Hi, we need a small folding camera quadcopter for the web shop, for people flying their first one at home, or in the garden on a dry, calm day. Plan on 100,000 a year. Most of our returns on flying toys are parcels that arrived with something bent, and crashes in the first week. So it travels folded, the arms mustn't flop about in the carton, and a customer must be able to change a broken blade with a small screwdriver. Folded, with anything removable taken off and not counting the propeller blades, it has to fit 160 x 130 x 80 mm. Ready to fly, keep it within 400 mm either way.

It must stay under 250 g, so that buyers fall under the lightest flying rules. I want 13 minutes of hover from a charge, at 3.7 V like the rest of our range, and it should still climb when the battery is getting low. The battery comes out and charges from any 500 mA USB port, with the micro-USB lead we already pack. With hands off the sticks it should hold its place. The nose camera takes 1080p video, and the owner aims it by hand anywhere from level to straight down. People will push an open arm on past its stop, so allow 10 N at the rotor. Allow 5 g for landings. A light brush against a curtain shouldn't reach the blades.

The maker is a toy moulding shop. Their moulds mostly open straight, so keep side-moving cores to the few parts that really need them. Assembly is by hand, with screwdrivers and small presses.

**Design reasoning**

## What 13 minutes and 250 g ask for

I budget 215 g: body 60, battery 55, four arms 64, rotors 24, guards 6, camera 6. Each rotor then lifts 0.215 × 9.81 / 4 = 0.53 N in hover.

Ideal hover power falls as the rotor grows. A 152 mm rotor moves air at √(0.53 / (2 × 1.2 × 0.0181)) = 3.5 m/s, so four take 7.4 W. Rotors of half that diameter would take twice as much and fly for about half as long. I estimate 28 W at the battery with the large ones. Thirteen minutes of that is 6.1 Wh, so I choose a 1,800 mAh cell (6.7 Wh), 10 x 30 x 65 mm.

Other loads:
- A 5 g landing puts 10.5 N on two legs and two rear feet. I allow 4 N on a leg.
- A push of 10 N at the rotor, 78.5 mm from the hinge, gives 785 N mm.
- A blade of about 1.2 g, centred 38 mm out, pulls 0.0012 × 0.038 × 639² = 19 N at 6,100 rpm, which is full throttle on a full cell. I design for 20 N.

## Arms that pass each other

| Layout | Result |
|---|---|
| Four arms at one height, folded end to end | The hinges are 80 mm apart, which leaves about 28 mm from hinge to rotor; far too short for 152 mm rotors |
| Four long arms at one height | They cross beside the body and collide |
| Front arms high, rear arms low | They pass each other; chosen |

The motor axes lie at 46.5 mm in front and 15.2 mm at the rear. When folded, the rear rotor reaches a height of 35 mm and the front hinge housing begins at 37 mm, so less than 2 mm is left. Open, the front and rear rotor discs pass 4.6 mm apart in plan and 31 mm in height.

The shells' seam follows this step, from 47.5 mm down to 21.5 mm. The arm windows are therefore open at the seam, and the moulds form them without slides.

## Turning a large rotor with a small motor

Hover takes an estimated 7.3 mN m at 4,550 rpm. An 8.5 x 23 mm coreless motor gives 0.65 mN m an ampere at 0.23 ohm. Driving the rotor directly, it would need 11 A and turn 11² × 0.23 = 28 W into heat. Through 56 : 9 teeth at 90 % it needs about 2 A.

A standing motor with its shaft is 28 mm tall. The rear pod's top is 24.7 mm above the floor, so the motor would go through the floor. I lay the motor in the arm and turn the corner with a pinion and a crown gear, which keeps the pod 19 mm high. The rotor shaft runs in two 2 x 5 x 2.5 mm ball bearings, 11 mm apart.

| Axis | Needs | Has |
|---|---|---|
| Rotor | 7.3 mN m in hover | 4.5 A × 0.65 × 6.22 × 0.9 = 16 mN m at the controller's current limit |
| Arm fold | 39 mN m when a rotor is suddenly blocked (11 A) | detent, 100 to 160 mN m (estimate) |
| Blade hinge | 20 N pull | 3 mm post; as a cantilever 20 × 1.4 / 2.6 = 11 MPa |
| Camera tilt | 6 g at 10 mm, 0.6 mN m | squeezed O-rings, about 9 mN m (estimate) |

## Hinges that don't flop in the carton

Each arm's eye turns on a post of the lower shell and is trapped by the top shell. A bow of 0.8 mm spring steel presses on a cam of the left and the right eye, and holds both arms against either stop. A friction washer would hold the arm anywhere, but nothing would draw it to its stop.

The ends of the shell windows stop the arms. An opened rear arm also has a lug that meets a 3 mm shoulder beside its post. If the lug took the whole 10 N push, it would carry 785 / 5.1 = 154 N. Over 40° of arc it would bend at about 45 MPa, which is about the yield of ABS; the window's end takes part of this, but that is no margin to count on. The lug therefore spans 50°, for 45 / 1.25² = 29 MPa. It is widened on both sides, because 10° more at its back alone would bring it against the motor leads when folded.

The two motor leads run on the outside of the fold, so folding winds them round the eye. A slack bight of 12 mm gives the 9 mm that this takes.

## Blades, guards and camera

Two hinged blades per rotor swing away in a crash and open by spinning. The hub's posts set the gap, so the screws can't clamp the blades.

Guards push into the pods on two barbed tongues. Their 2.5 mm rods pass about 5 mm from the blade tips. Toward the nose and the tail, though, the blades reach 76 mm from their axis and the guards at most 55 mm, so a curtain there meets the blades first. Each guard must become a bow that runs on round these sides too, with a rod to the pod at both ends, since a free end would bend into the blades; its weight and the hover time it costs have to be worked out.

The nose camera turns on two trunnions between cheeks under the nose, and a lug stops it at level and straight down. A second camera looks through the belly; with a barometer and an inertial sensor it lets the controller hold position.

## A battery that leaves the aircraft

The case slides in from the tail on two rails, and a latch on its lid catches. A charger board over the battery board is set to take a nominal 0.45 A from micro-USB. At 0.49 A only 2 % of a 500 mA port would be left for the charger's tolerance and its lamp; now 10 % is. The controller allows 4 × 4.5 + 0.5 = 18.5 A, and the blade connector is rated at 20 A. Protection and a 25 A fuse sit on the battery board.

## Materials and processes at 100,000 a year

| Pieces | Material | Process and what it asks |
|---|---|---|
| Shells, arms, covers, legs, hubs, camera pod, cheeks, button, bay, battery case | ABS | injection moulding; walls of about 1.1 to 1.3 mm, drawn one way; slides only in leg, cheek and battery tray |
| Light lens | PC | injection moulding |
| Blades, guards | PP, which bends before it breaks | injection moulding |
| Pinion | PA6 | injection moulding |
| Crown gear, hub adapter | acetal | injection moulding |
| Rotor shaft | stainless steel 304 | cold headed, knurled, ground |
| Detent spring | spring steel | sheared and bent from strip |
| Five boards | FR4 | etched, placed, reflowed |
| Pads | rubber, foam | die cut |

Motors, bearings, shims, O-rings, cell, cameras, video module, connectors, switch and screws are bought.

## Building and mending it

Each arm is built first: bearings, shaft with gear and shim, motor slid into mesh, adapter, cover and, in front, the leg. The camera, button, lower boards and lens go into the lower shell, then the arms, the detent springs, the battery bay and the flight board. The top shell closes with six screws from below. Propellers, battery and guards come last.

A blade is changed by undoing three screws in the hub cap. For a motor, the top shell comes off, the motor's plug is pulled, the detent spring is taken out (the rear one from under the battery bay, which comes off first) and the arm is lifted off its post; then the arm's cover comes off, on a front arm after the leg.

## Check against the brief

| Target | Verdict |
|---|---|
| Under 250 g | to be tested on the first builds; 215 g by budget |
| Open, within 400 mm | met: 360 mm over the guards, 309 mm over the rotors |
| Folded, 160 x 130 x 80 mm | met without blades: 142 x 114 x 66 mm, with the hubs turned crosswise |
| 13 minutes at 3.7 V | to be tested; 6.7 Wh / 28 W = 14 minutes to an empty cell, less what the longer guards cost |
| Climbs on a low battery | to be tested; estimated lift is 1.35 times the weight at 3.5 V |
| 500 mA USB port | to be tested; the nominal 0.45 A leaves 10 % for the charger's tolerance and its lamp, and a charge takes over 4 hours, about a tenth longer than at 0.49 A |
| Holds its place | to be tested |
| 1080p camera, from level to straight down | tilt met: 90° between stops; 1080p to be tested through the video module |
| Few side-moving cores | met: only in leg, cheek and battery tray |
| Assembly with screwdrivers and small presses | missed: the cell's tabs and several leads are soldered, and the detent springs need a gripper; the moulding shop must agree to the gripper, and also to solder unless the soldered parts can come ready joined from the board maker |
| Arms stay put in the carton | to be tested with the detent |
| 10 N past the stop | to be tested |
| 5 g landing | to be tested |
| Light brush | missed toward the nose and the tail; to be tested at the sides |
| Blade change | met: one small screwdriver |

Weak spots:
- A hard knock bends a guard into its rotor. The controller then stops the motors, and the aircraft falls. How stiff the longer guards must be against this has to be worked out with them.
- Folding has an order: rear guards off, rear rotors turned so that their blades end up pointing outward, rear arms first. Otherwise the front legs are in the way. Whether the web shop can ask this of a beginner is not answered yet.
- Thirteen minutes take 6.1 of a new cell's 6.7 Wh, which leaves little for an ageing one. If the hover test falls short, the cell and its case must grow.
- Nothing is sealed, so it is for dry days only.

The model that follows doesn't have the longer guards yet. They must be settled before release.

design.py (build123d, millimetres) builds the pieces and their assembly, and ends with product, the parts list, where each made piece names the folder of its shop programs. Part 1 of 3:

FILE: design.py
"""Folding camera quadcopter, 215 g. The nose points to -y; its own left is +x."""

from functools import cache
from math import acos, cos, degrees, pi, radians, sin, tan

from build123d import *


# ---- Tapping screws: pilot hole, clearance hole, room for the head
SMALL_PILOT, SMALL_CLEAR, SMALL_HEAD = 1.1, 1.6, 3.0  # 1.4 screws
BIG_PILOT, BIG_CLEAR, BIG_HEAD = 1.35, 1.9, 3.6  # 1.7 screws
BOSS_D = 3.2
RIB = 1.2
LEAD_IN = 0.3

# ---- Body
WALL = 1.3
SEAM_FRONT, SEAM_REAR = 47.5, 21.5  # the seam of the shells falls along the waist
WAIST_X, WAIST_FRONT, WAIST_REAR = 22.5, -8, 24
BELLY_Z, BELLY_R = 5, 3.5
# Half outlines on the seam: x, y, z, corner radius, lean of the wall that follows.
NOSE = [(0, -74.5, SEAM_FRONT, 80), (17, -72.5, SEAM_FRONT, 4.5), (29.5, -56, SEAM_FRONT, 14), (33.5, -24, SEAM_FRONT, 5)]
TAIL = [(WAIST_X, WAIST_REAR, SEAM_REAR, 40), (20.5, 57.5, SEAM_REAR, 4.5), (0, 59, SEAM_REAR, 120)]
TOP_RIM = [(*row, lean) for row, lean in zip([*NOSE, (WAIST_X, WAIST_FRONT, SEAM_FRONT, 3), *TAIL], (14, 14, 12, 14, 4, 4, 15, 15))]
TRAY_RIM = [(*row, 5) for row in [*NOSE, (17, 0, SEAM_FRONT, 2), (0, 1, SEAM_FRONT, 0)]]
HULL_Y = -47
HULL_Z = SEAM_FRONT + (WAIST_FRONT - HULL_Y) * (SEAM_FRONT - SEAM_REAR) / (WAIST_REAR - WAIST_FRONT)  # the falling seam, carried on forward
HULL_RIM = [(0, HULL_Y, HULL_Z, 0, 1), (WAIST_X, HULL_Y, HULL_Z, 6, 2), *[(*row, 2) for row in TAIL]]
KEEL_RIM = [(0, -39.5, 19, 0, 42), (22, -39.5, 19, 6, 22), (22, 58.5, 19, 6, 14), (0, 58.5, 19, 0, 14)]  # the hull tucks in toward the belly
WING = [(12, 23.2, 2), (35.5, 34, 3), (32, 52.5, 4), (19, 55, 4), (12, 53, 2)]  # x, y, corner radius of the rear hinge housing
WING_TOP, WING_BOTTOM, WING_SILL = 26.5, 6.5, 10.5
WING_STEP, WING_STEP_H = [(16, 28, 0), (23.6, 31.5, 1.5), (22.6, 51, 1.5), (16, 52, 0)], 1.3  # a ledge along its root
# Back of the top shell: y, height of the crown, x of the crease, slope of the shoulder, slope of the bevel between them.
ROOF = [(-80, 48.8, 15, 17, 20), (-66, 52.8, 16.5, 16, 30), (-52, 55.8, 17.6, 16, 40), (-38, 57.9, 17.7, 18, 46), (-24, 59.3, 17.7, 23, 51), (-10, 60, 17.6, 36, 58),
        (4, 60, 17.4, 50, 65), (18, 59.4, 16.8, 53, 66), (32, 58, 16, 52, 65), (46, 55.4, 15, 50, 62), (60, 51.5, 14, 48, 57)]
CREASE_R, BEVEL_W, CROWN_SLOPE, CROWN_R, ROOF_EDGE = 2.5, 3, 9, 78, 2
CHIN_Z, LEDGE_Z, CHIN_Y = 41.5, 37, -49.2  # undersides of the nose and of the front hinges, and the step between them
FOOT_AT, FOOT_W, FOOT_L = (26.5, 36), 6.4, 4.2
LENS_END, LENS_PROUD, LENS_SIDE_Z, LENS_FRONT_Z, LENS_FRONT_X = -58, 0.9, 44.6, 46.2, 15
NOSE_SCREW, NOSE_SPIGOT_Z = (23, -52.5), 44.3
RAIL_X, RAIL_NOTCH_Y = 13.5, 24  # the battery slides on two rails; the tail leads cross the right one in a notch

# ---- Arm hinges
PIVOT_X, PIVOT_FRONT, PIVOT_REAR = 26.5, -36.5, 43.5
ARM_L = 78.5
ANGLE_FRONT, ANGLE_REAR, FOLD = -32, 26.5, 110
POST_D, SPIGOT_D, SPIGOT_DEEP, POST_FLOOR = 5.6, 3.5, 3, 1.4
EYE_BORE, EYE_HUB_D, EYE_R, EYE_H, EYE_PLAY = 5.85, 7.9, 6.6, 8.6, 0.3
EYE_RIM_H = 5  # the leads leave the eye under its short inner rim
LEAD_D, CLIP_X, CLIP_Y = 1.1, -66, 3.2  # AWG 24 motor leads, and the slit that grips them near the eye
# A detent holds 0.10 to 0.16 N m, over twice the torque of a stalled rotor drive, which turns the arm toward folding.
CAM_R, CAM_FLANKS = 7.25, ((4, 17), (7, 15))  # radius of the cam; degrees from the spring's nose to the foot and the top of each flank
BOW_T, BOW_H, BOW_REACH, BOW_BEND_R = 0.8, 4.2, 13.5, 3.2  # detent spring
BOW_SLANT, BOW_BACK, BOW_TAIL = 8, 22, 2.5  # its leaves lie nearly tangent to the eyes, so that friction can't wedge them; their ends turn back
BOW_NOSE, BOW_FREE = 10.6, 8  # from the hinge to the centre of the nose; degrees of preload
STOP_FACE, STOP_ARC, STOP_DROP = -56, 50, 3  # a stop lug under each rear eye: degrees from the arm's axis to its face, and across it; its height
HUB_SWELL, SHOULDER_T = (1, -20), 3  # how far, and toward which angle, the eye's hub is thickened beside the lug; the shoulder that the lug meets
BAY_POST = (17.9, 26.8)

# ---- Arms: the origin is where the motor's axis meets the rotor's, and +x points outward
ARM_WALL, ARM_HALF, ARM_TOP, SPLIT = 1.2, 6, 6, -5.2
AXIS_FRONT, AXIS_REAR = 46.5, SEAM_REAR - EYE_PLAY - ARM_TOP  # heights of the motors' axes
POD_R, POD_TOP, POD_BOTTOM, POD_EDGE = 11.75, 9.5, -9.5, 2.2
COVER_T, COVER_END = 1.3, -56.3
STEP_AT, STEP_SKEW, STEP_RUN = 18.2, 0.95, 4.5  # a front arm steps down to its root along a skew crease
FLARE, FLARE_FROM, FLARE_TO = 1.5, 7, 19  # a rear arm widens toward its root
SLOT_X, SLOT_PITCH, SLOT_Y, SLOT_L, SLOT_W = -14.2, 7.5, 2.6, 4.8, 1.6
VENT_R, VENT_W, VENT_ARC, SCOOP_R, SCOOP_DEEP = 8.3, 1.5, 36, 7, 0.5
LABEL_X, LABEL_H = (-61, -43), 3.6
COVER_SCREWS = [(-11.2, 7.8), (-11.2, -7.8), (-46.5, 0)]
LEG_SCREW_X, LUG_X, LUG_TOP = 14.4, 17.5, -2.3
LEG_KEY_X, LEG_KEY_Y = (13, 15.4), (2, 3.6)  # two keys clock a leg
# Leg: z, inner x, outer x, half width.
LEG = [(SPLIT, 8.6, LUG_X, 5.6), (-AXIS_FRONT, 7.2, 11.2, 2.4)]
GUARD_PEG, PEG_W, PEG_T, PEG_L, PEG_BARB, PEG_BEND = (11, 9), 3, 1, 7, 0.5, 5  # a barbed tongue at each end of a guard
PEG_PLAY, PEG_CRUSH, SOCKET_DRAFT = 0.1, 0.08, 1.5  # ridges on its edges are crushed at both ends of the socket, so that it can't rock
ROD_D, GUARD_FLAT, GUARD_R, GUARD_RISE, GUARD_CORNER = 2.6, 37, 63, 50, 6  # the rods pass 5 from the blades' tips
GUARD_Z = SPLIT - ROD_D / 2

# ---- Rotor drive
MOTOR_D, MOTOR_L, MOTOR_SHAFT, MOTOR_OUT, MOTOR_X = 8.5, 23, 1, 5, -11.85
MOTOR_BACK, MOTOR_SLIDE = MOTOR_X - MOTOR_L, 3.2  # with the cover off, a motor slides back out of mesh and drops out
SADDLES = [SLOT_X - SLOT_PITCH * k for k in (0.5, 2.5)]
MOTOR_PAD, PAD_X, PAD_Z = (10, 5, 1.5), sum(SADDLES) / 2, SPLIT - 0.25  # rubber, squeezed by a fifth
MODULE, PINION_Z, GEAR_Z, SHIFT, PRESSURE, BACKLASH = 0.3, 9, 56, 0.3, 20, 0.1
RATIO = GEAR_Z / PINION_Z
PINION_X, PINION_W = -10.4, 2.8
GEAR_IN, GEAR_OUT, GEAR_ROOT, GEAR_WEB, GEAR_BOTTOM = 8.2, 9.5, -1.85, -5.4, -7.2
BEARING_BORE, BEARING_D, BEARING_W, BEARING_LOW = 2, 5, 2.5, -4  # MR52ZZ
BALL_D, BALL_CIRCLE, RACE_D = 0.8, 3.5, 3
SHIM_T = 0.2  # or 0.1 or 0.3, to set the depth of the mesh: until its adapter is pressed on, the shaft slips out by hand
TUBE_D = 7.2
SHAFT_D = BEARING_BORE - 0.01  # ground to f6, a slip fit in both bearings
SEAT_D, TIP_D, SHAFT_HEAD, SHAFT_HEAD_H, SHAFT_TOP = 2.2, 1.8, 3.2, 0.7, 13.2
KNURL_GRIP, BEARING_GRIP = 0.06, 0.04
END_PLAY, TIP_ROOM = 0.1, 0.4  # the adapter is pressed on until a feeler of the end play just drags under it; its bore is deeper than the shaft goes in

# ---- Propeller
HINGE_R, BLADE_L, BLADE_Z, ROOT_T, ROOT_R = 10, 66, 16, 2.6, 3.9
HUB_HALF, HUB_PLATE, HUB_GAP, HUB_POST, HUB_COLUMN = 4, 1.3, 2.8, 3, 7.2
HUB_FLOOR, HUB_TOP = BLADE_Z - HUB_GAP / 2, BLADE_Z + HUB_GAP / 2
HEX_AF, COLLAR_D, COLLAR_TOP, HEX_TOP = 4, 5.6, 11.6, HUB_TOP - 0.2  # hub adapter; its hexagon ends short, so that the screw clamps the hub
# Blade sections: distance from the hinge, leading edge, trailing edge, angle, thickness, thickness at the edges.
BLADE = [(4, 8.8, -10.9, 0, ROOT_T, ROOT_T), (8, 8.8, -10.9, 3, 2.0, 1.7), (12, 8.8, -10.9, 11, 1.9, 0.9), (16, 8.8, -10.8, 19, 1.8, 0.65), (20, 8.8, -10.3, 23, 1.7, 0.6),
         (32, 8.8, -8.8, 21, 1.5, 0.6), (44, 8.0, -7.3, 18, 1.35, 0.6), (56, 6.4, -5.8, 15.5, 1.2, 0.6), (68, 4.6, -4.3, 13.5, 1.1, 0.6)]
# Blade outline: along, across, corner radius.
BLADE_PLAN = [(0, -3, 0), (5.4, -3.4, 1), (7.6, -9.6, 3), (15, -10.3, 25), (BLADE_L, -3.9, 1.2),
              (BLADE_L, 4.1, 1.2), (38, 8.3, 150), (13.5, 8.3, 14), (4.6, 3.2, 2), (0, 3, 0)]
BLADE_LEAD, BLADE_TRAIL = 124, 111  # how far a blade swings toward its leading and its trailing edge

# ---- Nose camera: the origin is on the tilt axis, +z is the line of sight and +y up
CAMERA_AT, TILT, TILT_SET = (0, -60, 25.5), 90, 20
CAMERA_W, CAMERA_H, CAMERA_R, CAMERA_WALL = 29, 19, 5.5, 1.2
HOOD_W, HOOD_H, HOOD_Z, HOOD_FRAME, HOOD_RIM = 20, 13, 13.5, 0.8, 0.5
OPTIC_D, OPTIC_SEAT, OPTIC_BACK, CAMERA_SCREW_X = 7, 7, 2, 10.3
SENSOR_W, SENSOR_H, CAMERA_PAD_Y = 12, 11, -1.6  # the board of the camera module, and the rubber pad behind it
JOURNAL_D, JOURNAL_END, STUB_D, STUB_END, ORING_X = 4.35, 16.2, 3, 17.9, 17
CHEEK_X, CHEEK_T, CHEEK_R, CHEEK_BORE, CHEEK_SCREW = 14.8, 4.6, 9.5, 4.6, 6.2
TILT_LUG = 1.6

# ---- Battery and its bay
PACK_HALF, PACK_FRONT, PACK_REAR, PACK_WALL = 16.5, -26, 60, 1.2
PACK_TOP = SEAM_REAR + 15.8  # the cell has room to swell by 1 under the pressed latch
CELL_T, CELL_W, CELL_L, CELL_Y = 10, 30, 65, 24
HOOK_X, HOOK_W, HOOK_L, HOOK_BARB = 13.6, 2.6, 9.5, 0.5
SIDE_HOOK_Y, SIDE_HOOK_W, SIDE_HOOK_L, SIDE_TAB_W = (4, 28), 5, 2.8, 8  # they hold the lid down on the cell's foam, each under a tab of the tray's wall
LATCH_ROOT, LATCH_Y, LATCH_HALF, LATCH_TRAVEL, LATCH_BEND = 40, 52.2, 10, 2.6, 7  # 5 N free it; the tray's rear wall stops it
LATCH_BARB, BARB_HALF, THUMB_H = 1.4, 5, 3.4  # the barb catches by 1
GRIP_HALF, GRIP_L, GRIP_T = 9.5, 7, 1.4  # a ribbed tab for the finger under the thumb
PACK_BOARD, PACK_BOARD_AT, PACK_HOLES = (29, 15.5, 0.8), (0, -16.9, 26.2), [(-12.3, -1), (12.3, -1)]
CHARGER_BOARD, CHARGER_AT, CHARGER_HOLES = (29, 14.5, 0.8), (0, -17.4, 32.2), [(-12, 4.8), (12, 4.8)]  # it lies over the battery board
HOOK_NOTCH, BOSS_NOTCH = (2.6, 2.1), (4.4, 5.3)  # the boards' corners leave room for the lid's hooks and the charger's bosses
SOCKET_X, SOCKET, USB_X = -6, (9, 7, 5), 7  # the battery is taken out to be charged, through a micro-USB B socket
USB_PORT, USB_AXIS = (8.4, 3.4), 1.25  # the window takes the socket's flared mouth, 8 x 2.95, whose middle lies that far above the board
CHARGE_LAMP, THERMISTOR_PADS = (1.3, 2), [(5.7, 4), (5.7, 5.8)]
CHARGER_PADS, CHARGE_INLET = [(-4, 0.8), (-4, 2.8)], [(0, 4.5), (0, 6.4)]  # plus and minus, on the charger and on the battery board
BLADE_PITCH, BLADE_W, BLADE_H, FUNNEL = 4.4, 0.6, 2.4, 0.7  # the contacts of the battery connector, and their lead-in
SOCKET_Z = PACK_BOARD_AT[2] + PACK_BOARD[2] + SOCKET[2] / 2
BAY_WALL, BAY_HALF, BAY_FRONT, BAY_REAR, BAY_ROOF = 1.1, PACK_HALF + 0.3, PACK_FRONT - 1.1, 44, PACK_TOP + 0.4
BAY_SCREW_Y = -31.6
MOUTH_L, MOUTH_RISE, MOUTH_SIDE = 5, 1.8, 0.5  # the lead-in of the bay

# ---- Boards: length along x, along y, thickness; where they lie; their holes
FLIGHT_BOARD, FLIGHT_AT = (32, 45, 1), (0, -1.5, BAY_ROOF + 3.7)
FLIGHT_HOLES = [(x, y) for x in (-13.5, 13.5) for y in (-20, 20)]
MOTOR_SOCKETS, MOTOR_PITCH = [(x, y) for y in (-13.5, 13.5) for x in (13.4, -13.4)], 2.8  # plus is the pole toward the board's end
SIGNAL_SOCKETS = {"video": (5.7, -19), "nose": (-6.7, -19), "tail": (0, 19)}
SUPPLY_PADS, AERIAL_PAD, BAROMETER_AT = [(-2.2, -13.6), (2.2, -13.6)], (13.8, 0), (-12, 0)
VIDEO_BOARD, VIDEO_AT, VIDEO_HOLES = (23, 32, 1), (0, 7, 9.5), [(-9, -13.5), (9, 13.5)]
TAIL_BOARD, TAIL_AT, TAIL_HOLES = (24, 19, 1), (0, 44, 13.6), [(-9.5, 6.5), (9.5, -6.5)]  # it lies face down
LAMP_X = 8
NOSE_BOARD, NOSE_BOARD_AT = (30, 6, 1.2), (0, -61, CHIN_Z + WALL + 3)  # it stands, facing forward
DOWN_CAMERA_Y, DOWN_CAMERA_W, DOWN_OPTIC_D = -17, 8.5, 6
BUTTON_D, BUTTON_GAP, SWITCH_TRAVEL, SWITCH_H = 7, 0.35, 0.25, 4.3
NOSE_PADS, TAIL_PADS, CELL_PADS = [(-8.5, 0), (-6, 0)], [(x, -7) for x in (4.5, 2, -0.5)], [(-4.5, 5.3), (4.5, 5.3)]
MOTOR_SOCKET, SH_SOCKET = (3.4, 6.4, 8.1), (2.9, 6.3)  # BT2.0 and JST SH headers with their plugs in
VOLTS, MOTOR_AMPS, OTHER_AMPS = 3.7, 4.5, 0.5  # the controller's limit for each motor; video, lamps and electronics
MOST_AMPS = 4 * MOTOR_AMPS + OTHER_AMPS
BARO_FOAM, BARO_WINDOW = (7, 7, 2), 3.6
CELL_FOAM, CELL_FOAM_Y = (20, 24, 4), 16  # squeezed by a quarter


# ---- Shapes that many pieces use


def slope(angle):
    return tan(radians(angle))


def polar(r, angle):
    return r * cos(radians(angle)), r * sin(radians(angle))


def both(x, y):
    return (x, y), (-x, y)


def pin(d, z0, z1, draft=0.5, lead=0):
    """A boss or core pin that grows from z0 and is d across at its free end z1."""
    end = [(d / 2, z1 - (lead if z1 > z0 else -lead)), (d / 2 - lead, z1)] if lead else [(d / 2, z1)]
    with BuildPart() as boss:
        with BuildSketch(Plane.XZ):
            Polygon((0, z0), (d / 2 + abs(z1 - z0) * slope(draft), z0), *end, (0, z1), align=None)
        revolve(axis=Axis.Z)
    return boss.solid()


def peg(d, z0, z1, draft=0.5):
    return pin(d, z0, z1, draft, LEAD_IN)


def mouth(d, z, way):
    """The lead-in of a bore that runs up (way 1) or down from z."""
    return pin(d - 0.2, z - 0.1 * way, z + (LEAD_IN + 0.1) * way, 45)


def rounded(corners, inset=0):
    """A face with corners (u, v, radius), counter-clockwise, whose outline is moved in by inset."""
    points, ends = [Vector(c[0], c[1]) for c in corners], []
    for k, p in enumerate(points):
        back, on = (points[k - 1] - p).normalized(), (points[(k + 1) % len(points)] - p).normalized()
        half, into = radians(back.get_angle(on)) / 2, (back + on).normalized()
        convex = 1 if on.cross(back).Z > 0 else -1
        p += into * (convex * inset / sin(half))
        r = max(corners[k][2] - convex * inset, 0.3) if len(corners[k]) > 2 and corners[k][2] else 0
        ends.append([p + back * (r / tan(half)), p + into * (r / sin(half) - r), p + on * (r / tan(half))] if r else [p])
    edges = []
    for arc, following in zip(ends, ends[1:] + ends[:1]):
        edges += [Edge.make_three_point_arc(*arc)] if len(arc) > 1 else []
        edges.append(Edge.make_line(arc[-1], following[0]))
    return Face(Wire(edges))


def lofted(sections):
    """The solid through sections, each a plane and the face sketched on it."""
    with BuildPart() as skin:
        for plane, face in sections:
            with BuildSketch(plane):
                add(face, clean=False)
        loft(ruled=True)
    return skin.solid()


def prism(corners, z0, z1, draft=0.5, inset=0):
    """A pad or pocket that grows from z0 and has this outline at its free end z1."""
    return lofted([(Plane.XY.offset(z0), rounded(corners, inset - abs(z1 - z0) * slope(draft))), (Plane.XY.offset(z1), rounded(corners, inset))])


def rib(x0, x1, y0, y1, z0, z1, draft=0.5, r=0):
    """The same, with a rectangle for its outline."""
    (x0, x1), (y0, y1) = sorted((x0, x1)), sorted((y0, y1))
    return prism([(x0, y0, r), (x1, y0, r), (x1, y1, r), (x0, y1, r)], z0, z1, draft)


def across(profile, plane, half=150):
    """A side profile drawn out to both sides of its plane."""
    with BuildPart() as block:
        with BuildSketch(plane.offset(-half)):
            Polygon(*profile, align=None)
        extrude(amount=2 * half, dir=plane.z_dir)
    return block.solid()


def walls(rim, z0, z1, way, inset=0):
    """The solid from z0 to z1 inside flat walls that pass through a rim and lean in above it (way 1) or below it (way -1)."""
    planes = []
    for a, b in zip(rim, rim[1:] + rim[:1]):
        along = Vector(*b[:3]) - Vector(*a[:3])
        out = Vector(along.Y, -along.X).normalized()
        normal = along.cross(Vector(0, 0, 1) - out * (way * slope(a[4]))).normalized()
        planes.append((normal, normal.dot(Vector(*a[:3])) - inset))

    def level(z):
        corners = []
        for row, (m, p), (n, q) in zip(rim, planes[-1:] + planes, planes):
            p, q, det = p - m.Z * z, q - n.Z * z, m.X * n.Y - m.Y * n.X
            corners.append(((p * n.Y - q * m.Y) / det, (q * m.X - p * n.X) / det, row[3] and row[3] - (inset if det > 0 else -inset)))
        return Plane.XY.offset(z), rounded(corners)

    return lofted([level(z0), level(z1)])


def whole(half):
    """A full rim from its half on +x."""
    other = [(-x, y, z, r, before[4]) for (x, y, z, r, _), before in zip(half[:0:-1], half[-2::-1])]
    return half[:-1] + other


# ---- Body


def below_seam():
    return across([(-150, -40), (150, -40), (150, SEAM_REAR), (WAIST_REAR, SEAM_REAR), (WAIST_FRONT, SEAM_FRONT), (-150, SEAM_FRONT)], Plane.YZ)


def roof(inset):
    """The arched back with a crease, a bevel and a sloping shoulder at each side."""
    sections = []
    for y, crown, x, fall, steep in ROOF:
        apex = crown + CROWN_R * (1 / cos(radians(CROWN_SLOPE)) - 1)
        crease = Vector(x, apex - x * slope(CROWN_SLOPE))
        foot = crease + polar(BEVEL_W, -steep)
        half = [(44, 5, 0), (44, foot.Y - (44 - foot.X) * slope(fall), 0), (foot.X, foot.Y, CREASE_R), (crease.X, crease.Y, CREASE_R)]
        sections.append(Plane.XZ.offset(-y) * rounded([*half, (0, apex, CROWN_R), *[(-x, z, r) for x, z, r in half[::-1]]], inset).outer_wire())
    return Solid.make_loft(sections)


def wings(z0, z1, way, lean, edge, inset):
    """Both housings of the rear hinges, above the seam (way 1) or below it (way -1), with a rounded outer edge."""
    with BuildPart() as wing:
        add(walls([(x, y, SEAM_REAR, r, lean) for x, y, r in WING], z0, z1, way, inset))
        fillet(wing.faces().sort_by(Axis.Z)[-1 if way > 0 else 0].edges(), max(edge - inset, 0.4))
        mirror(about=Plane.YZ)
    return wing.part


@cache
def top_form(inset):
    """The outside of the top shell, or what lies that far inside it."""
    with BuildPart() as form:
        add(walls(whole(TOP_RIM), SEAM_REAR - 2 - inset, 63, 1, inset))
        add(roof(inset), mode=Mode.INTERSECT)
        if inset < WALL:
            sides = [face for face in form.faces() if face.bounding_box().min.Z < SEAM_REAR]
            crown = [edge for face in form.faces() if face not in sides for edge in face.edges()]
            fillet([edge for face in sides for edge in face.edges() if edge in crown], ROOF_EDGE - inset)
        add(wings(SEAM_REAR - SPIGOT_DEEP - 1 - inset, WING_TOP - inset, 1, 16, 1.6, inset))
        for outline in (WING_STEP, [(-x, y, r) for x, y, r in WING_STEP[::-1]]):
            add(prism(outline, WING_TOP - 0.5 - inset, WING_TOP + WING_STEP_H - inset, 30, inset))
    return form.part


@cache
def lower_form(inset):
    """The outside of the lower shell, or what lies that far inside it: hull, tray of the nose and front hinges, wings, feet."""
    with BuildPart() as tray:
        add(walls(whole(TRAY_RIM), LEDGE_Z - 1, SEAM_FRONT + 2 + inset, -1, inset))
        step = CHIN_Y + 0.8 * inset
        add(across([(-90, 20), (20, 20), (20, LEDGE_Z + inset), (step + 1, LEDGE_Z + inset), (step, CHIN_Z + inset), (-90, CHIN_Z + inset)], Plane.YZ), mode=Mode.SUBTRACT)
    with BuildPart() as form:
        add(walls([row for row in whole(KEEL_RIM) if row[0]], BELLY_Z + inset, SEAM_FRONT + 4, -1, inset))
        fillet(form.faces().sort_by(Axis.Z)[0].edges(), BELLY_R - inset)
        add(walls(whole(HULL_RIM)[1:], 0, SEAM_FRONT + 1 + inset, -1, inset), mode=Mode.INTERSECT)
        add(tray.part)
        add(wings(WING_BOTTOM + inset, SEAM_REAR + 1 + inset, -1, 2, 1.6, inset))
        for x, y in both(*FOOT_AT):
            add(rib(x - FOOT_W / 2 + inset, x + FOOT_W / 2 - inset, y - FOOT_L / 2 + inset, y + FOOT_L / 2 - inset, WING_BOTTOM + WALL + 0.5, inset, 6, 1.7 - inset))
    return form.part


HINGES = [(PIVOT_FRONT, SEAM_FRONT), (PIVOT_REAR, SEAM_REAR)]  # y, seam height


def arm_windows():
    """The four openings in which the arms swing. Their ends are the arms' stops; an opened rear arm has a shoulder too."""
    with BuildPart() as windows:
        for (y, seam), axis, first, sill in zip(HINGES, (AXIS_FRONT, AXIS_REAR), (ANGLE_FRONT, ANGLE_REAR - FOLD), (LEDGE_Z + WALL, WING_SILL)):
            half = ARM_HALF - (seam - EYE_PLAY - EYE_H - axis - SPLIT) * slope(1) + 0.02
            start, end = Vector(polar(half, first - 90)), Vector(polar(half + FLARE * (y > 0), first + FOLD + 90))
            fan = [start, start + polar(26, first), Vector(polar(34, first + FOLD / 2)), end + polar(26, first + FOLD), end]
            add(prism([(PIVOT_X + p.X, y + p.Y) for p in fan], seam + 8, sill))
        mirror(about=Plane.YZ)
    return windows.part


def lens_notch(play=0.0):
    """What the lower shell's rim leaves free for the light lens: shallow across the nose, deep at its sides."""
    with BuildPart() as notch:
        add(rib(-40, 40, -85, LENS_END - play, SEAM_FRONT + 3, LENS_FRONT_Z, 1))
        for side in (1, -1):
            add(rib(side * (LENS_FRONT_X + play), side * 40, -85, LENS_END - play, SEAM_FRONT + 3, LENS_SIDE_Z, 1).moved(Pos(0, -0.03, 0)))
    return notch.part


def screw_posts():
    """Where the six shell screws stand: x, y, underside of the shell, height of the spigot's end, top of the post."""
    posts = [(x, y, low, seam - SPIGOT_DEEP, seam) for (at, seam), low in zip(HINGES, (LEDGE_Z, WING_BOTTOM)) for x, y in both(PIVOT_X, at)]
    return posts + [(x, y, CHIN_Z, NOSE_SPIGOT_Z, NOSE_SPIGOT_Z + 1) for x, y in both(*NOSE_SCREW)]


def battery_opening():
    return rib(-BAY_HALF, BAY_HALF, BAY_REAR + 3, 70, SEAM_REAR - 2, BAY_ROOF, 0.7)


def make_top_shell():
    with BuildPart() as inside:
        for x, y, _, end, top in screw_posts():
            with Locations((x, y)):
                add(peg(SPIGOT_D, top + 12, end))
        for y, seam in HINGES:  # rings that hold the arms' eyes down
            with Locations(*both(PIVOT_X, y)):
                add(pin(EYE_HUB_D + 1.2, seam + 12, seam) - pin(EYE_HUB_D - 1.2, seam - 1, seam + 13))
        for x in (-12, 12):  # ribs that hold down the front detent spring, the battery bay and the light board
            add(rib(x - RIB / 2, x + RIB / 2, PIVOT_FRONT - BOW_REACH, PIVOT_FRONT - BOW_REACH + 4, 60, SEAM_FRONT - EYE_PLAY + 0.2))
            add(rib(x - RIB / 2, x + RIB / 2, 25, 35, 62, BAY_ROOF + BAY_WALL))
            add(rib(x - RIB / 2, x + RIB / 2, NOSE_BOARD_AT[1] - 2.5, NOSE_BOARD_AT[1] + 1.5, 56, NOSE_BOARD_AT[2] + NOSE_BOARD[1] / 2))
        add(rib(-BARB_HALF - 1, BARB_HALF + 1, LATCH_Y + 0.1, LATCH_Y + 4, BAY_ROOF + 6, BAY_ROOF))  # square catch for the battery's latch
        for y, z in ((-44, 52.8), (-24, 55.5), (4, 56)):  # stiffening ribs
            add(rib(-24, 24, y - RIB / 2, y + RIB / 2, 62, z))
        add(top_form(WALL / 2), mode=Mode.INTERSECT)
        for x, y, _, end, _ in screw_posts():
            with Locations((x, y)):
                add(pin(BIG_PILOT, end - 1, end + 5.3, 0), mode=Mode.SUBTRACT)
    with BuildPart() as shell:
        add(top_form(0))
        add(top_form(WALL), mode=Mode.SUBTRACT)
        add(below_seam(), mode=Mode.SUBTRACT)
        add(battery_opening(), mode=Mode.SUBTRACT)
        add(inside.part)
    return shell.part


def tail_board_holes():
    return [(TAIL_AT[0] - x, TAIL_AT[1] + y) for x, y in TAIL_HOLES]


def video_holes():
    return [(VIDEO_AT[0] + x, VIDEO_AT[1] + y) for x, y in VIDEO_HOLES]


def cheek_screws():
    return [p for y in (-CHEEK_SCREW, CHEEK_SCREW) for p in both(CHEEK_X + BOSS_D / 2 + 0.1, CAMERA_AT[1] + y)]


def slit(y, width, top, floor):
    """A notch across a rib, with a lead-in at both sides."""
    side = [(width / 2, floor), (width / 2 + (top - floor) * slope(0.5), top - 0.5), (width / 2 + 1, top + 0.5)]
    return across([(y + s * u, z) for s in (1, -1) for u, z in side[::s]], Plane.YZ)


def bow_slot(y, seam, top):
    """It is wide enough to let the spring's bar bow."""
    return slit(y - BOW_REACH, BOW_T + 0.2, top, seam - EYE_PLAY - BOW_H)


def stop_shoulders():
    """A thick rib from each rear post to the wall, on which the opened arm bears with its lug."""
    outline = [(1, 0.06), (8, 0.06), (8, 0.5), (5.6, SHOULDER_T), (1, SHOULDER_T)]
    with BuildPart() as shoulders:
        with Locations(Pos(PIVOT_X, PIVOT_REAR) * Rot(0, 0, ANGLE_REAR + STOP_FACE)):
            add(prism(outline, WING_BOTTOM + WALL - 0.3, SEAM_REAR - 2 * EYE_PLAY - EYE_H))
        mirror(about=Plane.YZ)
    return shoulders.part


def make_lower_shell():
    floor, chin = BELLY_Z + WALL, CHIN_Z + WALL
    with BuildPart() as inside:
        for x in (RAIL_X, -RAIL_X):  # battery rails, which hold the rear detent spring too
            notches = [slit(RAIL_NOTCH_Y, 2.4, SEAM_REAR, 12.5)] if x < 0 else []
            add(rib(x - RIB / 2, x + RIB / 2, BAY_SCREW_Y, 60, floor - 1, SEAM_REAR) - [bow_slot(PIVOT_REAR, SEAM_REAR, SEAM_REAR), *notches])
            y, top = PIVOT_FRONT - BOW_REACH, SEAM_FRONT - EYE_PLAY - 0.5  # slots of the front one
            add(rib(x - RIB / 2, x + RIB / 2, y - 3.5, y + 3.5, LEDGE_Z + WALL - 1, top) - bow_slot(PIVOT_FRONT, SEAM_FRONT, top))
        add(rib(SOCKET_X - 2, SOCKET_X + 2, BAY_FRONT - 3.8, BAY_FRONT - 2.2, floor - 1, SOCKET_Z - 3.5))  # under the battery plug
        for places, top in ((both(RAIL_X, BAY_SCREW_Y), SEAM_REAR + 0.1), (video_holes(), VIDEO_AT[2]), (tail_board_holes(), TAIL_AT[2] - TAIL_BOARD[2])):
            with Locations(*places):
                add(pin(BOSS_D, floor - 1, top))
                add(pin(SMALL_PILOT, top + 1, max(top - 4.6, floor - 0.3), 0), mode=Mode.SUBTRACT)
        with Locations(*both(*BAY_POST)):
            add(pin(2.4, floor - 1, SEAM_REAR + 0.1))
        half = DOWN_CAMERA_W / 2 + 0.1  # pocket of the downward camera
        with Locations((0, DOWN_CAMERA_Y)):
            add(rib(-half - RIB, half + RIB, -half - RIB, half + RIB, floor - 1, floor + 2.5) - rib(-half, half, -half, half, floor + 3, floor))
        with Locations(TAIL_AT[:2]):  # guide of the power button
            add(pin(BUTTON_D + 2.4, floor - 1, floor + 0.6))
        x, y, t = NOSE_BOARD[0] / 2, NOSE_BOARD_AT[1], NOSE_BOARD[2]
        for side in (1, -1):  # slots of the light board
            add(rib(side * (x - 1.2), side * (x + 1.05), y - t - 1, y + 1, chin - 1, chin + 3.4) - rib(0, side * (x + 0.05), y - t - 0.03, y + 0.03, chin + 4, chin))
        add(stop_shoulders())
        add(lower_form(WALL / 2), mode=Mode.INTERSECT)
    with BuildPart() as shell:
        add(lower_form(0))
        add(lower_form(WALL), mode=Mode.SUBTRACT)
        add(below_seam(), mode=Mode.INTERSECT)
        add(arm_windows(), mode=Mode.SUBTRACT)
        add(lens_notch(), mode=Mode.SUBTRACT)
        add(inside.part)
        for k, (x, y, low, end, top) in enumerate(screw_posts()):
            with Locations((x, y)):
                add(pin(POST_D - 0.15, low + 0.5, top))
                if k < 4:  # the collar on which an eye turns
                    add(pin(EYE_HUB_D - 1, low + 0.5, top - EYE_PLAY - EYE_H))
                add(pin(SPIGOT_D + 0.1, top + 1, end), mode=Mode.SUBTRACT)
                add(pin(BIG_HEAD - 0.1, low - 1, end - POST_FLOOR), mode=Mode.SUBTRACT)
                add(pin(BIG_CLEAR, low, end + 1, 0), mode=Mode.SUBTRACT)
        with Locations(*cheek_screws()):
            add(pin(SMALL_CLEAR, CHIN_Z - 1, chin + 0.01, 0), mode=Mode.SUBTRACT)
        add(rib(-4.5, 4.5, CAMERA_AT[1] - 3, CAMERA_AT[1] + 6.5, CHIN_Z - 1, chin + 0.1, 0, 1), mode=Mode.SUBTRACT)  # way of the camera's cable
        for at, d in (((0, DOWN_CAMERA_Y), DOWN_OPTIC_D + 0.3), (TAIL_AT[:2], BUTTON_D + 0.3), *[(p, 2) for p in both(LAMP_X, TAIL_AT[1])]):
            with Locations(at):
                add(pin(d, BELLY_Z - 1, floor + 1, 0), mode=Mode.SUBTRACT)
        with Locations(*[(x, VIDEO_AT[1] + y, BELLY_Z) for x in (-5.5, 5.5) for y in range(-9, 10, 3)]):  # vents under the video module
            Box(7, 1.3, 4, mode=Mode.SUBTRACT)
    return shell.part


def make_light_lens():
    rim = whole(TRAY_RIM)
    with BuildPart() as lens:
        add(walls(rim, LENS_SIDE_Z - 1, SEAM_FRONT, -1, -LENS_PROUD))
        add(lens_notch(0.1), mode=Mode.INTERSECT)
        with BuildPart(mode=Mode.PRIVATE) as flange:  # it hangs behind the wall and keeps the lens in
            add(walls(rim, LENS_SIDE_Z - 1.2, SEAM_FRONT, -1, WALL + 0.15))
            add(rib(-40, 40, -85, LENS_END - 0.6, SEAM_FRONT + 3, CHIN_Z, 1), mode=Mode.INTERSECT)
        add(flange.part)
        add(walls([(*row[:3], row[3] and max(row[3], 3.5), 1) for row in rim], CHIN_Z, SEAM_FRONT + 1, 1, WALL + 1.7), mode=Mode.SUBTRACT)
    return lens.part


def bow_corners():
    """Half the middle line of the detent spring: the corner of bar and leaf, the nose, the end."""
    r, half = BOW_BEND_R + BOW_T / 2, (BOW_SLANT + BOW_BACK) / 2
    nose = Vector(PIVOT_X - BOW_NOSE, 0) + polar(r / cos(radians(half)), half - BOW_SLANT)
    return [Vector(nose.X - (BOW_REACH + nose.Y) * slope(BOW_SLANT), -BOW_REACH), nose, nose + polar(r * slope(half) + BOW_TAIL, 90 + BOW_BACK)]


def make_detent_spring():
    """A bow of strip, which floats in two slots and presses its noses on a left and a right eye with 17 N or more. The origin is midway between their hinges.
    It goes in after the arms, with its leaves pinched together by a gripper."""
    half = bow_corners()
    with BuildPart() as bow:
        with BuildLine() as path:
            FilletPolyline(*[(x, y, -BOW_H / 2) for x, y in [*[(-p.X, p.Y) for p in half[::-1]], *[(p.X, p.Y) for p in half]]], radius=BOW_BEND_R + BOW_T / 2)
        with BuildSketch(Plane(path.wire() @ 0, x_dir=(0, 0, 1), z_dir=path.wire() % 0)):
            Rectangle(BOW_H, BOW_T)
        sweep(path=path.wire())
    return bow.part


def make_power_button():
    seat, top = BELLY_Z + WALL + 0.6, TAIL_AT[2] - TAIL_BOARD[2] - SWITCH_H - BUTTON_GAP
    with BuildPart() as button:
        add(pin(BUTTON_D, seat, BELLY_Z - 0.3))
        fillet(button.faces().sort_by(Axis.Z)[0].edges(), 0.5)
        add(pin(BUTTON_D + 2, seat, top, 0))
        add(pin(BUTTON_D - 2.2, top + 1, BELLY_Z + 1.3) - pin(2.2, BELLY_Z, top + 2), mode=Mode.SUBTRACT)
    return button.part


def flight_holes():
    return [(FLIGHT_AT[0] + x, FLIGHT_AT[1] + y) for x, y in FLIGHT_HOLES]


def bay_form(inset, higher=0):
    inset_top = inset + higher * slope(0.7)
    half, rear = BAY_HALF + BAY_WALL - inset_top, BAY_REAR + 5 * inset - inset_top
    return rib(-half, half, BAY_FRONT - BAY_WALL + inset_top, rear, SEAM_REAR - 1 - inset, BAY_ROOF + BAY_WALL - inset + higher, 0.7)


def plug_notch():
    return rib(SOCKET_X - SOCKET[0] / 2 - 0.05, SOCKET_X + SOCKET[0] / 2 + 0.05, BAY_FRONT - 2, BAY_FRONT + 1, SEAM_REAR - 2, SOCKET_Z + SOCKET[2] / 2 + 0.05)


def under_bay():
    return rib(-80, 80, -80, 80, -10, SEAM_REAR + 0.1, 0)


def bay_mouth():
    """The funnel at the open end, which takes a battery that is offered askew."""
    start, end = BAY_REAR - MOUTH_L, BAY_REAR + MOUTH_L
    half = [(BAY_HALF - 0.1, start), (BAY_HALF + 2 * MOUTH_SIDE, end)]
    with BuildPart() as funnel:
        add(prism([*half, *[(-x, y) for x, y in half[::-1]]], SEAM_REAR - 2, BAY_ROOF + 2 * MOUTH_RISE, 0.7))
        add(across([(start - 1, 0), (end + 1, 0), (end + 1, BAY_ROOF + 2 * MOUTH_RISE), (start - 1, BAY_ROOF - 0.3)], Plane.YZ), mode=Mode.INTERSECT)
    return funnel.part


def make_battery_bay():
    low, top = SEAM_REAR + 0.1, BAY_ROOF + BAY_WALL
    with BuildPart() as bay:
        add(bay_form(0))
        for x in (-RAIL_X, RAIL_X):
            add(rib(x - 2.3, x + 2.3, BAY_SCREW_Y - 2.3, BAY_FRONT - 0.3, low - 1, low + WALL, r=0.5))
        lip = across([(BAY_REAR - MOUTH_L - 1, top - 0.3), (BAY_REAR + 1, top - 0.3), (BAY_REAR + 1, top + MOUTH_RISE + 0.3)], Plane.YZ)
        add(lip & bay_form(0, MOUTH_RISE + 1))
        add([bay_form(BAY_WALL), bay_mouth()], mode=Mode.SUBTRACT)
        add([under_bay(), plug_notch()], mode=Mode.SUBTRACT)
        with Locations(*flight_holes()):
            add(pin(BOSS_D, top - 0.5, FLIGHT_AT[2]))
            add(pin(SMALL_PILOT, FLIGHT_AT[2] + 1, BAY_ROOF - 1, 0), mode=Mode.SUBTRACT)
        with Locations(*both(RAIL_X, BAY_SCREW_Y)):
            add(pin(SMALL_CLEAR, low - 1, low + 2, 0), mode=Mode.SUBTRACT)
        with Locations(*[(x, y, top) for x in (-7, -3.5, 0, 3.5, 7) for y in (-13, 0, 13)]):  # vents
            Box(1.6, 9, 4, mode=Mode.SUBTRACT)
    return bay.part


# ---- Battery


def pack_holes():
    return [(PACK_BOARD_AT[0] + x, PACK_BOARD_AT[1] + y) for x, y in PACK_HOLES]


def charger_holes():
    return [(CHARGER_AT[0] + x, CHARGER_AT[1] + y) for x, y in CHARGER_HOLES]


def pack_form(inset):
    shrink = inset + (PACK_TOP - SEAM_REAR - inset) * slope(0.6)
    return rib(shrink - PACK_HALF, PACK_HALF - shrink, PACK_FRONT + shrink, PACK_REAR - shrink, PACK_TOP + inset, SEAM_REAR + inset, 0.6, 1.5 - inset)


def pack_ports(end):
    """The openings in the front (end -1) or rear wall of the tray: hook windows; blade socket and micro-USB B."""
    y, board, usb = PACK_FRONT if end < 0 else PACK_REAR, PACK_BOARD_AT[2] + PACK_BOARD[2], CHARGER_AT[2] + CHARGER_BOARD[2] + USB_AXIS
    catch = PACK_TOP - PACK_WALL - HOOK_L + 1.6
    ports = [(x, HOOK_W + 0.3, catch - 2, catch + 0.05) for x in (-HOOK_X, HOOK_X)]
    ports += [(SOCKET_X, SOCKET[0] - 1.4, board + 0.6, board + SOCKET[2] - 0.6), (USB_X, USB_PORT[0], usb - USB_PORT[1] / 2, usb + USB_PORT[1] / 2)] if end < 0 else []
    return [rib(x - w / 2, x + w / 2, y - 1.6, y + 1.6, z0, z1, 0) for x, w, z0, z1 in ports]


def side_windows(side):
    """The hook windows in a side wall of the tray."""
    x, catch, half = side * PACK_HALF, PACK_TOP - PACK_WALL - SIDE_HOOK_L + 1.6, SIDE_HOOK_W / 2 + 0.25
    return [rib(x - 1.6, x + 1.6, y - half, y + half, catch - 2, catch + 0.05, 0) for y in SIDE_HOOK_Y]


def lid_seat():
    """What the tray's rim leaves free for the lid and for the latch as it bends; a tab stays over each side window."""
    under = PACK_TOP - PACK_WALL
    ends = [PACK_FRONT + PACK_WALL + 0.6, *[y + way * SIDE_TAB_W / 2 for y in SIDE_HOOK_Y for way in (-1, 1)], PACK_REAR - PACK_WALL - 0.6]
    return [*[rib(-40, 40, y0, y1, PACK_TOP + 2, under) for y0, y1 in zip(ends[::2], ends[1::2])],
            rib(-LATCH_HALF - 0.4, LATCH_HALF + 0.4, PACK_REAR - 3, PACK_REAR + 30, PACK_TOP + 2, under - LATCH_TRAVEL)]


def grip_tab():
    """A tab behind the tray's floor, with a rib and a lip under it."""
    root, end = PACK_REAR - 0.6, PACK_REAR + GRIP_L
    ribs = [(y + u, SEAM_REAR - v * deep) for y, deep in ((end - 4, 0.7), (end - 1.2, 2)) for u, v in ((-0.1, 0), (0.1, 1), (1, 1), (1.2, 0))]
    plan = [(-GRIP_HALF, root), (GRIP_HALF, root), (GRIP_HALF - 1.5, end + 0.1, 1.5), (1.5 - GRIP_HALF, end + 0.1, 1.5)]
    with BuildPart() as tab:
        add(across([(root, SEAM_REAR), *ribs, (end, SEAM_REAR + GRIP_T - 0.2), (root, SEAM_REAR + GRIP_T)], Plane.YZ))
        add(prism(plan, SEAM_REAR + 3, SEAM_REAR - 3, 1), mode=Mode.INTERSECT)
    return tab.part


def make_battery_tray():
    floor = SEAM_REAR + PACK_WALL
    with BuildPart() as tray:
        add([pack_form(0), grip_tab()])
        add(pack_form(PACK_WALL), mode=Mode.SUBTRACT)
        add(across([(PACK_FRONT - 1.3, SEAM_REAR + 1.8), (PACK_FRONT - 1.3, SEAM_REAR - 0.9), (PACK_FRONT + 2.6, SEAM_REAR - 0.9)], Plane.YZ), mode=Mode.SUBTRACT)  # lead-in
        add(lid_seat() + pack_ports(-1) + pack_ports(1) + side_windows(-1) + side_windows(1), mode=Mode.SUBTRACT)
        for places, top in ((pack_holes(), PACK_BOARD_AT[2]), (charger_holes(), CHARGER_AT[2])):
            with Locations(*places):
                add(pin(BOSS_D, floor - 0.5, top))
                add(pin(SMALL_PILOT, top + 1, top - 3.7, 0), mode=Mode.SUBTRACT)
        add(rib(SOCKET_X - RIB / 2, SOCKET_X + RIB / 2, PACK_FRONT + 0.6, PACK_FRONT + 6, floor - 0.5, PACK_BOARD_AT[2]))  # under the blade socket
        with Locations(*[(x, y, SEAM_REAR) for x in (-6, 6) for y in range(4, 45, 4)]):  # vents
            Box(8, 1.4, 3, mode=Mode.SUBTRACT)
    return tray.part


def hook_profile(tip):
    """A snap hook of the lid: the barb points out, with a lead-in under it."""
    return [(-1.2, PACK_TOP), (-1, tip), (0, tip), (HOOK_BARB + 0.1, tip + 1.2), (HOOK_BARB + 0.1, tip + 1.6), (0, tip + 1.6), (-0.09, PACK_TOP)]


def lid_hooks():
    """Two long hooks at each end, and two short ones at each side, for which the tray's wall gives way."""
    under, hooks = PACK_TOP - PACK_WALL, []
    for end, wall in ((-1, PACK_FRONT), (1, PACK_REAR)):
        face, tip = wall - end * (PACK_WALL + 0.15), under - HOOK_L
        side = across([(face + end * u, z) for u, z in hook_profile(tip)], Plane.YZ)
        hooks += [side & rib(x - HOOK_W / 2, x + HOOK_W / 2, face - 3, face + 3, PACK_TOP + 1, tip - 1, 0.6) for x in (-HOOK_X, HOOK_X)]
    for way in (-1, 1):
        face, tip = way * (PACK_HALF - PACK_WALL - 0.15), under - SIDE_HOOK_L
        side = across([(face + way * u, z) for u, z in hook_profile(tip)], Plane.XZ)
        hooks += [side & rib(face - 3, face + 3, y - SIDE_HOOK_W / 2, y + SIDE_HOOK_W / 2, PACK_TOP + 1, tip - 1, 0.6) for y in SIDE_HOOK_Y]
    return hooks


def make_battery_lid():
    under = PACK_TOP - PACK_WALL
    with BuildPart() as lid:
        add(rib(-PACK_HALF, PACK_HALF, PACK_FRONT + PACK_WALL + 0.7, PACK_REAR - PACK_WALL - 0.7, PACK_TOP, under, 0))
        with Locations(*[(x, y, PACK_TOP) for x in (-PACK_HALF, PACK_HALF) for y in SIDE_HOOK_Y]):  # notches for the tray's tabs
            Box(2 * (PACK_WALL + 0.5), SIDE_TAB_W + 0.6, 3 * PACK_WALL, mode=Mode.SUBTRACT)
        add(lid_hooks())
        for side in (1, -1):  # two slits free the latch
            add(rib(side * LATCH_HALF, side * (LATCH_HALF + 1.2), LATCH_ROOT, PACK_REAR, PACK_TOP + 1, under - 1, 0), mode=Mode.SUBTRACT)
        add(rib(-LATCH_HALF, LATCH_HALF, LATCH_Y, PACK_REAR, PACK_TOP, under, 0))
        add(across([(LATCH_Y - 4.5, PACK_TOP), (LATCH_Y, PACK_TOP), (LATCH_Y, PACK_TOP + LATCH_BARB), (LATCH_Y - 0.6, PACK_TOP + LATCH_BARB)], Plane.YZ, BARB_HALF))
        add(rib(2 - LATCH_HALF, LATCH_HALF - 2, PACK_REAR - 1.4, PACK_REAR - 0.3, PACK_TOP - 0.5, PACK_TOP + THUMB_H, 3, 0.4))  # for the thumb
        for x in (-7, 0, 7):  # ribs on the cell's foam
            add(rib(x - RIB / 2, x + RIB / 2, CELL_FOAM_Y - CELL_FOAM[1] / 2, CELL_FOAM_Y + CELL_FOAM[1] / 2, under + 0.5, under - 0.4))
        with Locations(Vector(CHARGER_AT[:2]) + CHARGE_LAMP):  # the charge lamp shows here
            add(pin(1.6, PACK_TOP + 1, under - 1, 0), mode=Mode.SUBTRACT)
    return lid.part

# ---- Nose camera


def camera_form(way, inset):
    """The front (way 1) or back half of the pod, with its lens hood."""
    depth = CAMERA_H / 2 - inset
    w, h = (v / 2 - inset - depth * slope(1.5) for v in (CAMERA_W, CAMERA_H))
    with BuildPart() as form:
        add(rib(-w, w, -h, h, -way * inset, way * depth, 1.5))
        fillet(form.faces().sort_by(Axis.Z)[-1 if way > 0 else 0].edges().filter_by(Axis.X), CAMERA_R - inset)
        if way > 0:
            w, h = HOOD_W / 2 - inset - 0.6, HOOD_H / 2 - inset - 0.6
            add(rib(-w, w, -h, h, 6, HOOD_Z - inset, 6, 2.6 - inset))
        if way > 0 and not inset:
            fillet(form.faces().sort_by(Axis.Z)[-1].edges(), 0.8)
    return form.part


def trunnions(way):
    with BuildPart() as halves:
        with BuildSketch():
            Polygon((CAMERA_W / 2 - 0.8, 0), (STUB_END, 0), (STUB_END, STUB_D / 2 - 0.3), (STUB_END - 0.3, STUB_D / 2), (JOURNAL_END, STUB_D / 2),
                    (JOURNAL_END, JOURNAL_D / 2), (CAMERA_W / 2 - 0.8, JOURNAL_D / 2), align=None)
        revolve(axis=Axis((0, 0, 0), (way, 0, 0)), revolution_arc=180)
        mirror(about=Plane.YZ)
    return halves.part


def make_camera_front():
    with BuildPart() as inside:
        for side in (1, -1):  # the camera module sits on two ribs
            x0, x1, edge = side * (OPTIC_D / 2 + 0.2), side * (OPTIC_D / 2 + 0.2 + RIB), SENSOR_H / 2 + 0.03
            add(rib(x0, x1, -8, 8, HOOD_Z, OPTIC_SEAT))
            for end in (1, -1):  # four prongs with a lead-in hold the edges of its board, and keep the horizon level
                prong = [(edge - 0.04, OPTIC_SEAT + 1), (edge, OPTIC_BACK), (edge + 0.5, OPTIC_BACK - 1), (CAMERA_H / 2, OPTIC_BACK - 1), (CAMERA_H / 2, OPTIC_SEAT + 1)]
                add(across([(end * y, z) for y, z in prong], Plane.YZ) & rib(x0 + 0.05 * side, x1 - 0.05 * side, -12, 12, OPTIC_SEAT + 2, 0))
        with Locations(*both(CAMERA_SCREW_X, 0)):
            add(pin(BOSS_D, CAMERA_H / 2, 0))
            add(pin(SMALL_PILOT, -1, 6, 0), mode=Mode.SUBTRACT)
        add(camera_form(1, CAMERA_WALL / 2), mode=Mode.INTERSECT)
    with BuildPart() as front:
        add(camera_form(1, 0))
        w, h = HOOD_W / 2 + HOOD_FRAME, HOOD_H / 2 + HOOD_FRAME / 2  # a frame round the foot of the hood, and a rim round its face
        add(rib(-w, w, -h, h, CAMERA_H / 2 - 1.5, CAMERA_H / 2 + HOOD_FRAME, 3, 1))
        w, h = HOOD_W / 2 - 1.7, HOOD_H / 2 - 1.7
        face = [(-w, -h, 1.8), (w, -h, 1.8), (w, h, 1.8), (-w, h, 1.8)]
        add(prism(face, HOOD_Z - 0.5, HOOD_Z + HOOD_RIM, 10) - prism(face, HOOD_Z + 1, HOOD_Z - 0.6, 10, 1.2))
        add(camera_form(1, CAMERA_WALL), mode=Mode.SUBTRACT)
        add([inside.part, trunnions(1)])
        add(rib(CAMERA_W / 2 - 0.8, JOURNAL_END + 0.6, -7.4, -4.4, 0, TILT_LUG, 0))  # stop lug
        add(pin(OPTIC_D + 2.6, HOOD_Z - 0.5, HOOD_Z + 0.5, 20))  # bezel
        add(pin(OPTIC_D + 0.2, HOOD_Z + 1, HOOD_Z - CAMERA_WALL - 0.01, 0), mode=Mode.SUBTRACT)
    return front.part


def make_camera_back():
    with BuildPart() as back:
        add(camera_form(-1, 0))
        add(camera_form(-1, CAMERA_WALL), mode=Mode.SUBTRACT)
        add(trunnions(-1))
        for side in (1, -1):  # two ribs squeeze a rubber pad, which presses the camera module onto its seat
            add(rib(side * 2.4, side * 3.6, CAMERA_PAD_Y - 2, CAMERA_PAD_Y + 2, 0.6 - CAMERA_H / 2, OPTIC_BACK - 0.8 * MOTOR_PAD[2]))
            add(rib(side * (CAMERA_SCREW_X - 2.5), side * (CAMERA_W / 2 - 0.5), -2.5, 2.5, 0.6 - CAMERA_H / 2, 0, r=0.8))  # screw well
        with Locations(*both(CAMERA_SCREW_X, 0)):
            add(pin(SMALL_HEAD, -CAMERA_H / 2 - 1, -POST_FLOOR), mode=Mode.SUBTRACT)
            add(pin(SMALL_CLEAR, -3, 1, 0), mode=Mode.SUBTRACT)
        add(rib(-3.6, 3.6, 1.5, 3.3, -CAMERA_H / 2 - 1, -6, 0), mode=Mode.SUBTRACT)  # slot for the flat cable
    return back.part


def cheek_form(inset):
    r, top = CHEEK_R - 0.1, CHIN_Z - CAMERA_AT[2]
    return prism([(-r, -r, r - 0.5), (r, -r, r - 0.5), (r, top), (-r, top)], -inset, CHEEK_T - inset, 0.6, inset)


def cheek_pilots():
    top = CHIN_Z - CAMERA_AT[2]
    return [Plane((x, top, BOSS_D / 2 + 0.1), z_dir=(0, -1, 0)) * pin(SMALL_PILOT, -1, 4.6, 0) for x in (-CHEEK_SCREW, CHEEK_SCREW)]


def make_camera_cheek():
    """Its origin is on the tilt axis; +z points away from the pod and +y up."""
    top, floor = CHIN_Z - CAMERA_AT[2], CHEEK_T - 0.5
    with BuildPart() as cheek:
        add(cheek_form(0))
        fillet([e for e in cheek.faces().sort_by(Axis.Z)[-1].edges() if e.center().Y < top - 1], 1)
        add(cheek_form(CAMERA_WALL), mode=Mode.SUBTRACT)
        add(pin(CHEEK_BORE + 2.6, floor, 0))  # bearing
        add(rib(-TILT_LUG - 0.04 - RIB, -TILT_LUG - 0.04, 0.9 - CHEEK_R, -2, floor, 0))  # stops of the tilt
        add(rib(2.8, CHEEK_R - 0.7, 0.04, 0.04 + RIB, floor, 0))
        for side in (1, -1):  # screw bosses
            add(rib(side * (CHEEK_SCREW - BOSS_D / 2), side * (CHEEK_R - 0.7), top - 5.6, top - 0.5, floor, 0))
        add([pin(CHEEK_BORE, -1, CHEEK_T - CAMERA_WALL, 0), mouth(CHEEK_BORE, 0, 1)], mode=Mode.SUBTRACT)
        add(cheek_pilots(), mode=Mode.SUBTRACT)
    return cheek.part


# ---- Arms


def eye_top(front):
    return (SEAM_FRONT - AXIS_FRONT if front else SEAM_REAR - AXIS_REAR) - EYE_PLAY


def under_arm(front):
    """All that lies below the open edge of an arm's channel."""
    low, rim = eye_top(front) - EYE_H, eye_top(front) - EYE_RIM_H
    edge = [(60, SPLIT), (COVER_END - 0.2, SPLIT), ((11 if front else 8) - ARM_L, low), (1.5 - ARM_L, low), (-1.5 - ARM_L, rim), (-50 - ARM_L, rim)]
    return across([*edge, (-50 - ARM_L, -50), (60, -50)], Plane.XZ)


@cache
def arm_form(front, inset):
    """The outside of a left arm, or what lies that far inside it: channel, eye and pod."""
    top, low, root = ARM_TOP - inset, -13 - inset, eye_top(front) - inset
    half = [ARM_HALF - inset - (z - SPLIT) * slope(1) for z in (low, top)]
    with BuildPart() as pod:
        add(pin(2 * (POD_R - inset - (POD_TOP - inset - SPLIT) * slope(1)), low, POD_TOP - inset, 1))
        fillet(pod.faces().sort_by(Axis.Z)[-1].edges(), POD_EDGE - inset)
    with BuildPart() as form:
        edge = max(1 - inset, 0.3)
        with BuildSketch(Plane.YZ.offset(-ARM_L)):
            add(rounded([(-half[0], low), (half[0], low), (half[1], top, edge), (-half[1], top, edge)]))
        extrude(amount=ARM_L - 2)
        if front:
            for y in (-8, 8):
                x = STEP_AT + STEP_SKEW * y + inset - ARM_L
                run = STEP_RUN * (top + 2 - root) / (top - root)
                with BuildSketch(Plane.XZ.offset(-y)):
                    Polygon((-ARM_L - 5, root), (x, root), (x + run, top + 2), (-ARM_L - 5, top + 2), align=None)
            loft(ruled=True, mode=Mode.SUBTRACT)
        else:
            side = half[1] + inset
            flare = [(-ARM_L - 1, 0), (FLARE_TO + 8 - ARM_L, 0), (FLARE_TO + 8 - ARM_L, side - 1), (FLARE_FROM - ARM_L, side + FLARE, 4), (-ARM_L - 1, side + FLARE, 1.5)]
            add(prism(flare, low, top, 1, inset))
        with Locations((-ARM_L, 0)):
            add(pin(2 * (EYE_R - inset), low, root, 0.6))
        add(pod.part)
    return form.part


def saddle(x, half, z0, z1, seat):
    """A rib across the channel with a round seat about the motor's axis."""
    with BuildPart() as web:
        add(rib(x - RIB / 2, x + RIB / 2, -half, half, z0, z1))
        with Locations(Plane.YZ.offset(x)):
            Cylinder(seat / 2, 4, mode=Mode.SUBTRACT)
    return web.part


def motor_notch():
    """The way in for the motor's nose and pinion, through the pod's wall."""
    with BuildPart() as notch:
        with BuildSketch(Plane.YZ.offset(MOTOR_X - 1)):
            add(rounded([(-2.15, -14), (2.15, -14), (1.95, 1.95, 1.8), (-1.95, 1.95, 1.8)]))
        extrude(amount=3.5)
    return notch.part


def label_field():
    return across([(-ARM_HALF - 1, SPLIT - 6), (0.2 - ARM_HALF, SPLIT - 6), (0.1 - ARM_HALF, SPLIT + LABEL_H), (-ARM_HALF - 1, SPLIT + LABEL_H)],
                  Plane.YZ.offset(sum(LABEL_X) / 2), (LABEL_X[1] - LABEL_X[0]) / 2)


def lobe(x, y, d, z0, z1):
    """A boss outside the pod, tied to its wall."""
    at = Vector(x, y)
    out = at.normalized() * (d / 2)
    side, root = Vector(-out.Y, out.X), at.normalized() * (POD_R - 3)
    corners = [(root - side, 0), (at + out - side, d / 2 - 0.1), (at + out + side, d / 2 - 0.1), (root + side, 0)]
    return prism([(p.X, p.Y, r) for p, r in corners], z0, z1, 1)


def lead_side(front):
    """The leads run on the outside of the fold, so that folding winds them round the eye's hub and no wall sweeps over them."""
    return -1 if front else 1


def lead_height(front):
    return eye_top(front) - (EYE_H + EYE_RIM_H) / 2


def lead_clip(front):
    """A cross rib with a slit that pinches both leads."""
    root, y = eye_top(front), CLIP_Y * lead_side(front)
    with BuildPart() as clip:
        add(rib(CLIP_X - RIB / 2, CLIP_X + RIB / 2, -9, 9, root, root - EYE_H))
        add(arm_form(front, ARM_WALL / 2), mode=Mode.INTERSECT)
        add(rib(CLIP_X - 2, CLIP_X + 2, y - LEAD_D / 2 + 0.04, y + LEAD_D / 2 - 0.04, root - EYE_H - 1, lead_height(front) + LEAD_D), mode=Mode.SUBTRACT)
    return clip.part


def stop_lug():
    """It ties a rear eye's hub to its rim, and reaches down beside the collar on which the eye turns."""
    top, under = eye_top(False) - 0.5, eye_top(False) - EYE_H
    wedge = [polar(r, angle) for r, angle in ((1, STOP_FACE - STOP_ARC), (8, STOP_FACE - STOP_ARC), (8, STOP_FACE), (1, STOP_FACE))]
    with BuildPart() as lug:
        add(pin(2 * EYE_R - 0.2, top, under - STOP_DROP))
        add(prism(wedge, top, under - STOP_DROP), mode=Mode.INTERSECT)
        add(pin(EYE_HUB_D - 0.4, under - STOP_DROP - 1, under), mode=Mode.SUBTRACT)
        with Locations(polar(*HUB_SWELL)):
            add(pin(EYE_HUB_D, top, under))
    return lug.part
